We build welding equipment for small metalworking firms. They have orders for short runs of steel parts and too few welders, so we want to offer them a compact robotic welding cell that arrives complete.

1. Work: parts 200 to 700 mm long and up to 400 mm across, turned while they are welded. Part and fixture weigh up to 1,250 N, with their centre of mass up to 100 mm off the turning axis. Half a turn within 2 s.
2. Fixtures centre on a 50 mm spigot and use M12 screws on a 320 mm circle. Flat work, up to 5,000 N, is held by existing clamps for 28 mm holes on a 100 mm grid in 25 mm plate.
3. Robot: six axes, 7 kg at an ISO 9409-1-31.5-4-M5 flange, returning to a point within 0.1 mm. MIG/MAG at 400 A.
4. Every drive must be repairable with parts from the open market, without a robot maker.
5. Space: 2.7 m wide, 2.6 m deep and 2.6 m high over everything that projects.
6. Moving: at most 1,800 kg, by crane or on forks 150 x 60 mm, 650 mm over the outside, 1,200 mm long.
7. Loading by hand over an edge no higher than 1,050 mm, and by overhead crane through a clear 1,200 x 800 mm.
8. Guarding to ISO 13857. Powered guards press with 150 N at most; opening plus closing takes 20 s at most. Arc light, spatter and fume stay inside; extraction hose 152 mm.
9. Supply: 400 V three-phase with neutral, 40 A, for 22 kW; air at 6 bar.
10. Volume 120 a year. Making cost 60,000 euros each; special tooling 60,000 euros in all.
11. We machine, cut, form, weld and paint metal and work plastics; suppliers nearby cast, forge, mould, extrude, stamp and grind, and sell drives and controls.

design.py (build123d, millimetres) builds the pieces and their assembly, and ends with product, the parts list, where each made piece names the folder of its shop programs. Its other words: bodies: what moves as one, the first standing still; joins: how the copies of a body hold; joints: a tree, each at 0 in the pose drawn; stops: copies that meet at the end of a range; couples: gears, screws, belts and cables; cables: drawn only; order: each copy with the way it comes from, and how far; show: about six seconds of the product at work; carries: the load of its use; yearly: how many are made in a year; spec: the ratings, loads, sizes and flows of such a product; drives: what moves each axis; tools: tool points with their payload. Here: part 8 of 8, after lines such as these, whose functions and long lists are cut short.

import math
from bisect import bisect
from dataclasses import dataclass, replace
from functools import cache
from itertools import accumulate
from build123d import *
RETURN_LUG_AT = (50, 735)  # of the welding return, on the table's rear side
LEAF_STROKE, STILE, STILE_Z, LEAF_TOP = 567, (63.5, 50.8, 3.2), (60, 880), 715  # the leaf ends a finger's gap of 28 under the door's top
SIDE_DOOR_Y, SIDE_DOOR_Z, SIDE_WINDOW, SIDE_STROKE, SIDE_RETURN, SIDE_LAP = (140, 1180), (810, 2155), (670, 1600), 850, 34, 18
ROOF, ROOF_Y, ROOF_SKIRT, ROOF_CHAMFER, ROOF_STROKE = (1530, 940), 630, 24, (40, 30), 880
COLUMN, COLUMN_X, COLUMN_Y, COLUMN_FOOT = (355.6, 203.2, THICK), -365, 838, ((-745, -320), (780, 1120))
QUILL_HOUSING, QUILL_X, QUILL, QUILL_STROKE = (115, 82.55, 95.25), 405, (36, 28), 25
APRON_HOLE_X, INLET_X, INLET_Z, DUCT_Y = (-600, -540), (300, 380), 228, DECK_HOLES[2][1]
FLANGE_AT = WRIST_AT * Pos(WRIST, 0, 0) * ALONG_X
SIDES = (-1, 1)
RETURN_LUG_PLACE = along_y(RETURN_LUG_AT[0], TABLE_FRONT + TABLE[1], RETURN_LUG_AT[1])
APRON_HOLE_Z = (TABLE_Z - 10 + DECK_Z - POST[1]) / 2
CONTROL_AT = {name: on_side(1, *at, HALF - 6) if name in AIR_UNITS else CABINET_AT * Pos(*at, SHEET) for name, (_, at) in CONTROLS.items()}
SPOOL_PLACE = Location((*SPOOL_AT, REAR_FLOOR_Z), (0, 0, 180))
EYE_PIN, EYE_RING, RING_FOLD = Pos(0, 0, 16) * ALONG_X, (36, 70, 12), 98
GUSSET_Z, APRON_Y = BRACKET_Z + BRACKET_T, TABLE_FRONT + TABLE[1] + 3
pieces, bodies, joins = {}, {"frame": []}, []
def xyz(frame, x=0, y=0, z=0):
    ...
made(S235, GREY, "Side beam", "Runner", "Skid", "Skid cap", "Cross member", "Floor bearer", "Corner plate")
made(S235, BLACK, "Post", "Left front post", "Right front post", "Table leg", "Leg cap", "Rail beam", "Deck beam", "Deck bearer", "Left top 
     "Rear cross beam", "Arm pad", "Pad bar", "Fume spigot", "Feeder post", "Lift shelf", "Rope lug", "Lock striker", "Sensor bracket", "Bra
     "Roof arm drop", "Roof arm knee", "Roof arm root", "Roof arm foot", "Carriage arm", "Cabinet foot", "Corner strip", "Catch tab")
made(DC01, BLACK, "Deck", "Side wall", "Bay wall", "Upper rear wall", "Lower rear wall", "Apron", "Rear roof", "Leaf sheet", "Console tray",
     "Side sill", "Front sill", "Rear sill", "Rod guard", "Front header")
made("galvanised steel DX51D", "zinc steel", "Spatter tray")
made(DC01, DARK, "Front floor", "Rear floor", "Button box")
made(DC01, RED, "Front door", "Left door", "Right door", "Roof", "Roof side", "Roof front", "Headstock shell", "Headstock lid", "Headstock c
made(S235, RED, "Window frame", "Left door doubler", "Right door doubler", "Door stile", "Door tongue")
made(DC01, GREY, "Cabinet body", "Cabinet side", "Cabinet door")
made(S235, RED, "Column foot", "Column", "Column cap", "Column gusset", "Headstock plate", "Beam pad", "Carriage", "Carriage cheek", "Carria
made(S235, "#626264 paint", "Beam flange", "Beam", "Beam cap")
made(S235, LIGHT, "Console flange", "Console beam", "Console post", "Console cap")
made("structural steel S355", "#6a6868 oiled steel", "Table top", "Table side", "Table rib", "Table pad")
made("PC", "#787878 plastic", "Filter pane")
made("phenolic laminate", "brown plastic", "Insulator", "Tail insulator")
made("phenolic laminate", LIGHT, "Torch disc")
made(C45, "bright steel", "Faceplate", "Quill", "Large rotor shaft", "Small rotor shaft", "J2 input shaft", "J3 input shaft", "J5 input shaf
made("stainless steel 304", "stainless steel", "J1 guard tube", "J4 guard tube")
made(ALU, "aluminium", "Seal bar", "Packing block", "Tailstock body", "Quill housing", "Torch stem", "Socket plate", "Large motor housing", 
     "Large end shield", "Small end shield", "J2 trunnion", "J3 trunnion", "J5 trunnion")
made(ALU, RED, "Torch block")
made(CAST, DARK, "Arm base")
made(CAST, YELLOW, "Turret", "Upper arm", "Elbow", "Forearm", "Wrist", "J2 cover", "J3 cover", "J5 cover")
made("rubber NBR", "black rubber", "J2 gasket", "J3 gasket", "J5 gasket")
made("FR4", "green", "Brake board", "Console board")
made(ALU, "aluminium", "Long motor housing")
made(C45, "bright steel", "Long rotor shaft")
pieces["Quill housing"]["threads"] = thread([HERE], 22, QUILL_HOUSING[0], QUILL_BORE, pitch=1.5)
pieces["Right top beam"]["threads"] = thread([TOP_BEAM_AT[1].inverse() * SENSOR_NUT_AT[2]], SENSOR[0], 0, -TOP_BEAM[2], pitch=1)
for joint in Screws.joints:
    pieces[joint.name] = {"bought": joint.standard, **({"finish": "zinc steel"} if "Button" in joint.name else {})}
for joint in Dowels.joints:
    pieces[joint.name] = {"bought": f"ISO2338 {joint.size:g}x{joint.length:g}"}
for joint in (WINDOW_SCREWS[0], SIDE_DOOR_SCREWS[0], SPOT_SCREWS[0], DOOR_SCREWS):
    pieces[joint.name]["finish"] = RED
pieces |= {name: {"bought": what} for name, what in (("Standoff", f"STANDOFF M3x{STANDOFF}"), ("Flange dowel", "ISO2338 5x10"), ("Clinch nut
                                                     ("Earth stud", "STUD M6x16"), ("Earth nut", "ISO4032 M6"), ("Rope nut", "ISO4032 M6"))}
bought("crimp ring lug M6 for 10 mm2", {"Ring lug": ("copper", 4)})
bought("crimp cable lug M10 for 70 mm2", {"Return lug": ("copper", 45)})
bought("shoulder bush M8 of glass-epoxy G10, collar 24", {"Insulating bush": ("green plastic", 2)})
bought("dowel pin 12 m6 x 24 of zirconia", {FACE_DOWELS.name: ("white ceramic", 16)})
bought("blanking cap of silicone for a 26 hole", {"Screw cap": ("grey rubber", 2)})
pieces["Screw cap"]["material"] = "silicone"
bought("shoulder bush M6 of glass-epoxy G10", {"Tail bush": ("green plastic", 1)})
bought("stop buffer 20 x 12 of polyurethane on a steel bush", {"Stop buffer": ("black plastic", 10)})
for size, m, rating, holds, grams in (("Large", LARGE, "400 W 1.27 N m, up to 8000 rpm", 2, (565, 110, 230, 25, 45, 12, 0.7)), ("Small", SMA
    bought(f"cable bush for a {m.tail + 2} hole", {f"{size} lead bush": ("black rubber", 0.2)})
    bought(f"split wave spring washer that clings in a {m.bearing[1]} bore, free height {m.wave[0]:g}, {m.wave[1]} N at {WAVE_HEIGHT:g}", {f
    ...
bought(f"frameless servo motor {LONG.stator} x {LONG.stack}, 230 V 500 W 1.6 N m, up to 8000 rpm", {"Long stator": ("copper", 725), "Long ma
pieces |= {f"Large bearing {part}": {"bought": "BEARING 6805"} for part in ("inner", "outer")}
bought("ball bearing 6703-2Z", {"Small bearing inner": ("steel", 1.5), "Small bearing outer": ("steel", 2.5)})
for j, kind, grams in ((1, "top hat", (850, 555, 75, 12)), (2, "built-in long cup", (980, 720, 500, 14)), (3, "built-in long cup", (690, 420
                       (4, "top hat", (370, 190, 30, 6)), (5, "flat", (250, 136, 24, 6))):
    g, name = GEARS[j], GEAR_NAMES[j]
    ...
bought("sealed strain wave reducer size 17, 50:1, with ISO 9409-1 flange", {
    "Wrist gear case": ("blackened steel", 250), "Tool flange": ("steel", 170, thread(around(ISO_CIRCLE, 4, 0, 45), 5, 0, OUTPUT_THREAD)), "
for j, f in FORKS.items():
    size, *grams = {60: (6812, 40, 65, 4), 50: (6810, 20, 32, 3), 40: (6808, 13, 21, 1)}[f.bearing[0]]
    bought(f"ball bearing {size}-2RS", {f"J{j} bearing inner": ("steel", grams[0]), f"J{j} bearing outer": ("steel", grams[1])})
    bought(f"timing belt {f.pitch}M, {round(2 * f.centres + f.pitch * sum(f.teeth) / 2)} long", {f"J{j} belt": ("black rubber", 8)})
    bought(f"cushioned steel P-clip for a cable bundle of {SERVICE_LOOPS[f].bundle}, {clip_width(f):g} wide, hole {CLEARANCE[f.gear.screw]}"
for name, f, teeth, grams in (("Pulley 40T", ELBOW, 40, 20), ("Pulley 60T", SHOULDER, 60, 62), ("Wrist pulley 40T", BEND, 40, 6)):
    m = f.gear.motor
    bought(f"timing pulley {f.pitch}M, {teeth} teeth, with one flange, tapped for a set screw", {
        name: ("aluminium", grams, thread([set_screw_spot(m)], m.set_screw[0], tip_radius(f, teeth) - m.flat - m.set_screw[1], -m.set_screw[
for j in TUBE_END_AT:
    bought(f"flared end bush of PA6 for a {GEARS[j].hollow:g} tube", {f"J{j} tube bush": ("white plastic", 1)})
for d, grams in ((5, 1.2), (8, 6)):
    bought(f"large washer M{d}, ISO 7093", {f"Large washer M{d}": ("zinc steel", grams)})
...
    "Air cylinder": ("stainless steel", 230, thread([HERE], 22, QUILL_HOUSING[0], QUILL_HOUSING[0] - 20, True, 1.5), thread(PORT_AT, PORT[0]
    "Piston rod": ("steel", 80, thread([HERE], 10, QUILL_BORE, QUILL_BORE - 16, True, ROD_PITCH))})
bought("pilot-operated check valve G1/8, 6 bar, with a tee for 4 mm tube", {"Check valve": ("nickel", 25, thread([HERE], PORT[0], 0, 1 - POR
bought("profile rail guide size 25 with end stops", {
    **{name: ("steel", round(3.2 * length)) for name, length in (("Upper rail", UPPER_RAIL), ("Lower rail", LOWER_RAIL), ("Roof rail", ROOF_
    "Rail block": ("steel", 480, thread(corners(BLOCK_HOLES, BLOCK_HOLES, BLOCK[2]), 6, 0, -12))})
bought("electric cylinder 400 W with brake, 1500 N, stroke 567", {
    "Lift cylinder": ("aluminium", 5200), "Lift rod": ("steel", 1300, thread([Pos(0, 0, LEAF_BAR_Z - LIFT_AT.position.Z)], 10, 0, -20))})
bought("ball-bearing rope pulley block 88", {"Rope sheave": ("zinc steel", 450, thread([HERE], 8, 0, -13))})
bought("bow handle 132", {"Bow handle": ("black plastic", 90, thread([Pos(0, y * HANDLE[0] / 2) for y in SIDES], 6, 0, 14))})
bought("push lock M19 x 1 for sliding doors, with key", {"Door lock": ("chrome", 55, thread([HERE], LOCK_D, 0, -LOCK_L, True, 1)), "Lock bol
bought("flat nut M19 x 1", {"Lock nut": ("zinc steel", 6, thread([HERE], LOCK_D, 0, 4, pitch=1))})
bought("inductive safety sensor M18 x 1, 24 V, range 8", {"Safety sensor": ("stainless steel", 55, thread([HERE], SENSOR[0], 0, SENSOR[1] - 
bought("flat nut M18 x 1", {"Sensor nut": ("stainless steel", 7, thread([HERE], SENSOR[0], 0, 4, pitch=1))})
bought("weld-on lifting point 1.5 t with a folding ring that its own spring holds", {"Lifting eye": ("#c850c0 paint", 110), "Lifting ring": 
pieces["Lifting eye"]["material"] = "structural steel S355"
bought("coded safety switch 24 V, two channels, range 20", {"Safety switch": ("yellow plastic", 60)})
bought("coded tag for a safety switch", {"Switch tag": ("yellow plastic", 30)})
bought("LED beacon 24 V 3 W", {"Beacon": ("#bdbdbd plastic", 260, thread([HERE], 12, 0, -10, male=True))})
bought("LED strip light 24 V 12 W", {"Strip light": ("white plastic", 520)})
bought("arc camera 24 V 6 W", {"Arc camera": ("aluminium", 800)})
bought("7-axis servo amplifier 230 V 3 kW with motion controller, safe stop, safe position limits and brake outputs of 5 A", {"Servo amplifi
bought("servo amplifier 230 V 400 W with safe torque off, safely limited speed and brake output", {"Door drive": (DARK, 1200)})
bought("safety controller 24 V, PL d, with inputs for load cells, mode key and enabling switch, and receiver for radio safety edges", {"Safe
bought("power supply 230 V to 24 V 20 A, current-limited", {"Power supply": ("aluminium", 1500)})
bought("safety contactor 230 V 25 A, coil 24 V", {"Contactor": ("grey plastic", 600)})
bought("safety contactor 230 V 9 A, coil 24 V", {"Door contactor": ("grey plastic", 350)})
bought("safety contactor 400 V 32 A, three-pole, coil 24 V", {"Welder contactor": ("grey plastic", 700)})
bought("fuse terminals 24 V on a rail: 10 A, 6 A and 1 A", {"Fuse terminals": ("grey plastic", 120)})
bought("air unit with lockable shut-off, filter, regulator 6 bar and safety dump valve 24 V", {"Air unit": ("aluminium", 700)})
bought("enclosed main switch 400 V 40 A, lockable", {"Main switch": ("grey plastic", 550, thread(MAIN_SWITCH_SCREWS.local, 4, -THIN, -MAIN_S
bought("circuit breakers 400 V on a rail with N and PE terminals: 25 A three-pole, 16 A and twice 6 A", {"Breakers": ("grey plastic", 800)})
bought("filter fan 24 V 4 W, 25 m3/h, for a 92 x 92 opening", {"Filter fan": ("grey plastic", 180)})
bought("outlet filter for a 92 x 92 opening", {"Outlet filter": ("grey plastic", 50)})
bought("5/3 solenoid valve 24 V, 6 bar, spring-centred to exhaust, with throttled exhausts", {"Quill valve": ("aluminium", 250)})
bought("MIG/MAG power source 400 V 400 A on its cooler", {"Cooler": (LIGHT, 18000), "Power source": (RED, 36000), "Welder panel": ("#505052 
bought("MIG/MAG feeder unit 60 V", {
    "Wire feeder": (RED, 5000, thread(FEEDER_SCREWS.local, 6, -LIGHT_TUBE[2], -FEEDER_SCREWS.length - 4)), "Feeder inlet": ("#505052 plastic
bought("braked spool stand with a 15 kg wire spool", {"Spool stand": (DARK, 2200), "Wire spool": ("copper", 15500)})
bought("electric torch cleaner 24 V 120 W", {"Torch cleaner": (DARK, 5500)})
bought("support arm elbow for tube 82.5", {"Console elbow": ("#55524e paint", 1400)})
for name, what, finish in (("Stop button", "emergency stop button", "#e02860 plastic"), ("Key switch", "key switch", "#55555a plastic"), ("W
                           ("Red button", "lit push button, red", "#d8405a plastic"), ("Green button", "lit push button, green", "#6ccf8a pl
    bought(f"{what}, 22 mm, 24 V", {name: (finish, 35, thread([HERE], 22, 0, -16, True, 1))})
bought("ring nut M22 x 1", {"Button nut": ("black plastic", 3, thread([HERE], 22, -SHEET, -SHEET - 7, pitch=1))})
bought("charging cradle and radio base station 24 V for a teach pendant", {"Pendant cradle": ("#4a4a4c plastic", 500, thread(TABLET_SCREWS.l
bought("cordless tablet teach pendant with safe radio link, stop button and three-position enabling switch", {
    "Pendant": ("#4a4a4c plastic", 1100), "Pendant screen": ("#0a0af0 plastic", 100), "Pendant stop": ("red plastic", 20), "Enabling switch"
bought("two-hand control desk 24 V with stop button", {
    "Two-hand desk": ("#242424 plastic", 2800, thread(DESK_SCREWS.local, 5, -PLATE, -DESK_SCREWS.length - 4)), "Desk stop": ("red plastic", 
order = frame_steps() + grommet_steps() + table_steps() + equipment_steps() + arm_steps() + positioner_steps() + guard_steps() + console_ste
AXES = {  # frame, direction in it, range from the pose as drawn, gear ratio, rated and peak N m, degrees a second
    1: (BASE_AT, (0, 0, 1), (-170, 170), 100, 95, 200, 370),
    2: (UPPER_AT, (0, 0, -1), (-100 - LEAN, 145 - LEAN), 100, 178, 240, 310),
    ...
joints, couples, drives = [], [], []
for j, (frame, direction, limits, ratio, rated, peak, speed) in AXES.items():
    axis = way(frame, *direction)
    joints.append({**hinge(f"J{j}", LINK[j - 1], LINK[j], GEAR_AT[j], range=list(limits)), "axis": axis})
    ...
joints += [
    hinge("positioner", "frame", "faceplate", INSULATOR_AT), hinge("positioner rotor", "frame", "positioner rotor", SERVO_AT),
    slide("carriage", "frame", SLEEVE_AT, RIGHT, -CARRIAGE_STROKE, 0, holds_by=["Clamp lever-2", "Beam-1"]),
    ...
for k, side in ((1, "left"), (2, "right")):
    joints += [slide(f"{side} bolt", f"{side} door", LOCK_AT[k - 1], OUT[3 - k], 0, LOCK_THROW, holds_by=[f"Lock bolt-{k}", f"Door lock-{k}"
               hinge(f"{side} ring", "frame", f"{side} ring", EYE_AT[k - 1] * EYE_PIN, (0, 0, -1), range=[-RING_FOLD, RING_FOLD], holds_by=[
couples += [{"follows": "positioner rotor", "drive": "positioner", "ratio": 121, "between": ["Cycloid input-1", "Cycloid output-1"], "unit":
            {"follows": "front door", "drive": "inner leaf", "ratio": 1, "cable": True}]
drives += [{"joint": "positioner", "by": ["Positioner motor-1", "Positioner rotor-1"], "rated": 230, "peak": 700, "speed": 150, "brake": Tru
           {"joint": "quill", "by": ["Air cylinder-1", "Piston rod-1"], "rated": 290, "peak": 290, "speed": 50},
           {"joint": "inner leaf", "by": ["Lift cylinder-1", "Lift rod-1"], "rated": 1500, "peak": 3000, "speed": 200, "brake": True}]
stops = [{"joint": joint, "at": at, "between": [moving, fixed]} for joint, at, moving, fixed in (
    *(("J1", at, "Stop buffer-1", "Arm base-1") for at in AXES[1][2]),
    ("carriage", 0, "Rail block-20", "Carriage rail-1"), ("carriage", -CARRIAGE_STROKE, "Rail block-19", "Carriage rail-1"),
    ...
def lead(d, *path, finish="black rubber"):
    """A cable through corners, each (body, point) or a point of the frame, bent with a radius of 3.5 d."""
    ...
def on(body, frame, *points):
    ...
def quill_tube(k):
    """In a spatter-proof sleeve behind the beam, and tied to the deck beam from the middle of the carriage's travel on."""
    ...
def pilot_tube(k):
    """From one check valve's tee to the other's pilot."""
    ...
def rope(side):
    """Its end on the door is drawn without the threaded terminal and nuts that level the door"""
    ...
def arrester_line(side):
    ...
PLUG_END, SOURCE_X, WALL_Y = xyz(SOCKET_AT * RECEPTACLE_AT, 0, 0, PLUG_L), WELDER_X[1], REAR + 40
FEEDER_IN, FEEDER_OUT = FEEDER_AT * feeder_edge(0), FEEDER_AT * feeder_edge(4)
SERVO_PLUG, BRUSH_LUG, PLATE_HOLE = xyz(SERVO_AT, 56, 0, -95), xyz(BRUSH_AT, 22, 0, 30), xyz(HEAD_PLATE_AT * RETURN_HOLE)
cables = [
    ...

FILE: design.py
    lead(16, (SOURCE_X, 1290, 480), (RETURN_LUG_AT[0], 1290, 480), xyz(RETURN_LUG_PLACE, 0, 480 - RETURN_LUG_AT[1], 9), xyz(RETURN_LUG_PLACE, 0, -52, 9)),
    lead(16, (SOURCE_X, 1310, 520), (-20, 1310, 520), (-20, APRON_Y + 30, 520), (APRON_HOLE_X[1], APRON_Y + 60, 520), (APRON_HOLE_X[1], APRON_Y + 60, APRON_HOLE_Z), (APRON_HOLE_X[1], COLUMN_Y + 150, APRON_HOLE_Z),
         (SERVO_PLUG[0], COLUMN_Y + 70, PLATE_HOLE[2]), (SERVO_PLUG[0], *PLATE_HOLE[1:]), (BRUSH_LUG[0], *PLATE_HOLE[1:]), BRUSH_LUG),
    lead(6, xyz(SPOOL_PLACE, 0, 0, 343), xyz(SPOOL_PLACE, 150, 0, 343), (-700, 1900, 800), xyz(FEEDER_IN, 30, 0, 200), xyz(FEEDER_IN, 30, 0, 88), finish="black plastic"),
    lead(8, (INLET_X[1], WALL_Y, INLET_Z), (INLET_X[1], 1960, INLET_Z), (100, 1800, 300), (-500, 1800, 300), (-700, 1990, 300), (-700, 1960, 700), xyz(FEEDER_IN, -50, 0, 150), xyz(FEEDER_IN, -50, 0, 20)),
    lead(8, *on("frame", CONTROL_AT["Air unit"], (35, 0, 30), (75, 0, 30), (75, -300, 30)), finish="black plastic"),
    lead(6, xyz(CONTROL_AT["Air unit"], -35, 0, 30), xyz(CONTROL_AT["Quill valve"], 15, 0, 30), finish="black plastic"),
    *(quill_tube(k) for k in (0, 1)), *(pilot_tube(k) for k in (0, 1)), *(rope(s) for s in SIDES), *(arrester_line(s) for s in SIDES)]

product = {
    "name": "Compact robotic welding cell", "yearly": 120,
    "pieces": pieces, "bodies": bodies, "joins": joins, "joints": joints, "couples": couples, "drives": drives, "stops": stops, "cables": cables, "order": order,
    # The torch's 3 kg are part of the arm's 7 kg; here they count on top of them
    "tools": [{"on": "Tool flange-1", "at": xyz(FLANGE_AT), "payload_kg": 7}],
    # The customer's fixture is screwed to the faceplate, which bears all of it; the centre steadies it with up to 400 N across.
    "carries": [{"on": ["Table top-1"], "newtons": 5000}, {"on": ["Faceplate-1"], "newtons": 1250}],
    "show": [
        {"move": {"carriage": -300, "quill": QUILL_STROKE}, "seconds": 0.8},
        {"move": {"J1": -25, "J2": 10, "J3": 5, "J4": 20, "J5": -25, "J6": 30}, "seconds": 1},
        {"move": {"J1": 20, "J2": 14, "J3": 8, "J4": -20, "J5": -35, "J6": -30, "positioner": 360}, "seconds": 2, "steady": True},
        {"move": {f"J{j}": 0 for j in AXES}, "seconds": 0.8},
        {"move": {"inner leaf": LEAF_STROKE, "left ring": RING_FOLD}, "seconds": 1},
        {"move": {"inner leaf": 0, "left door": SIDE_STROKE, "roof": ROOF_STROKE}, "seconds": 1.2}],
    "spec": {"grams": 1555000, "volts": 400, "watts": 22000}}
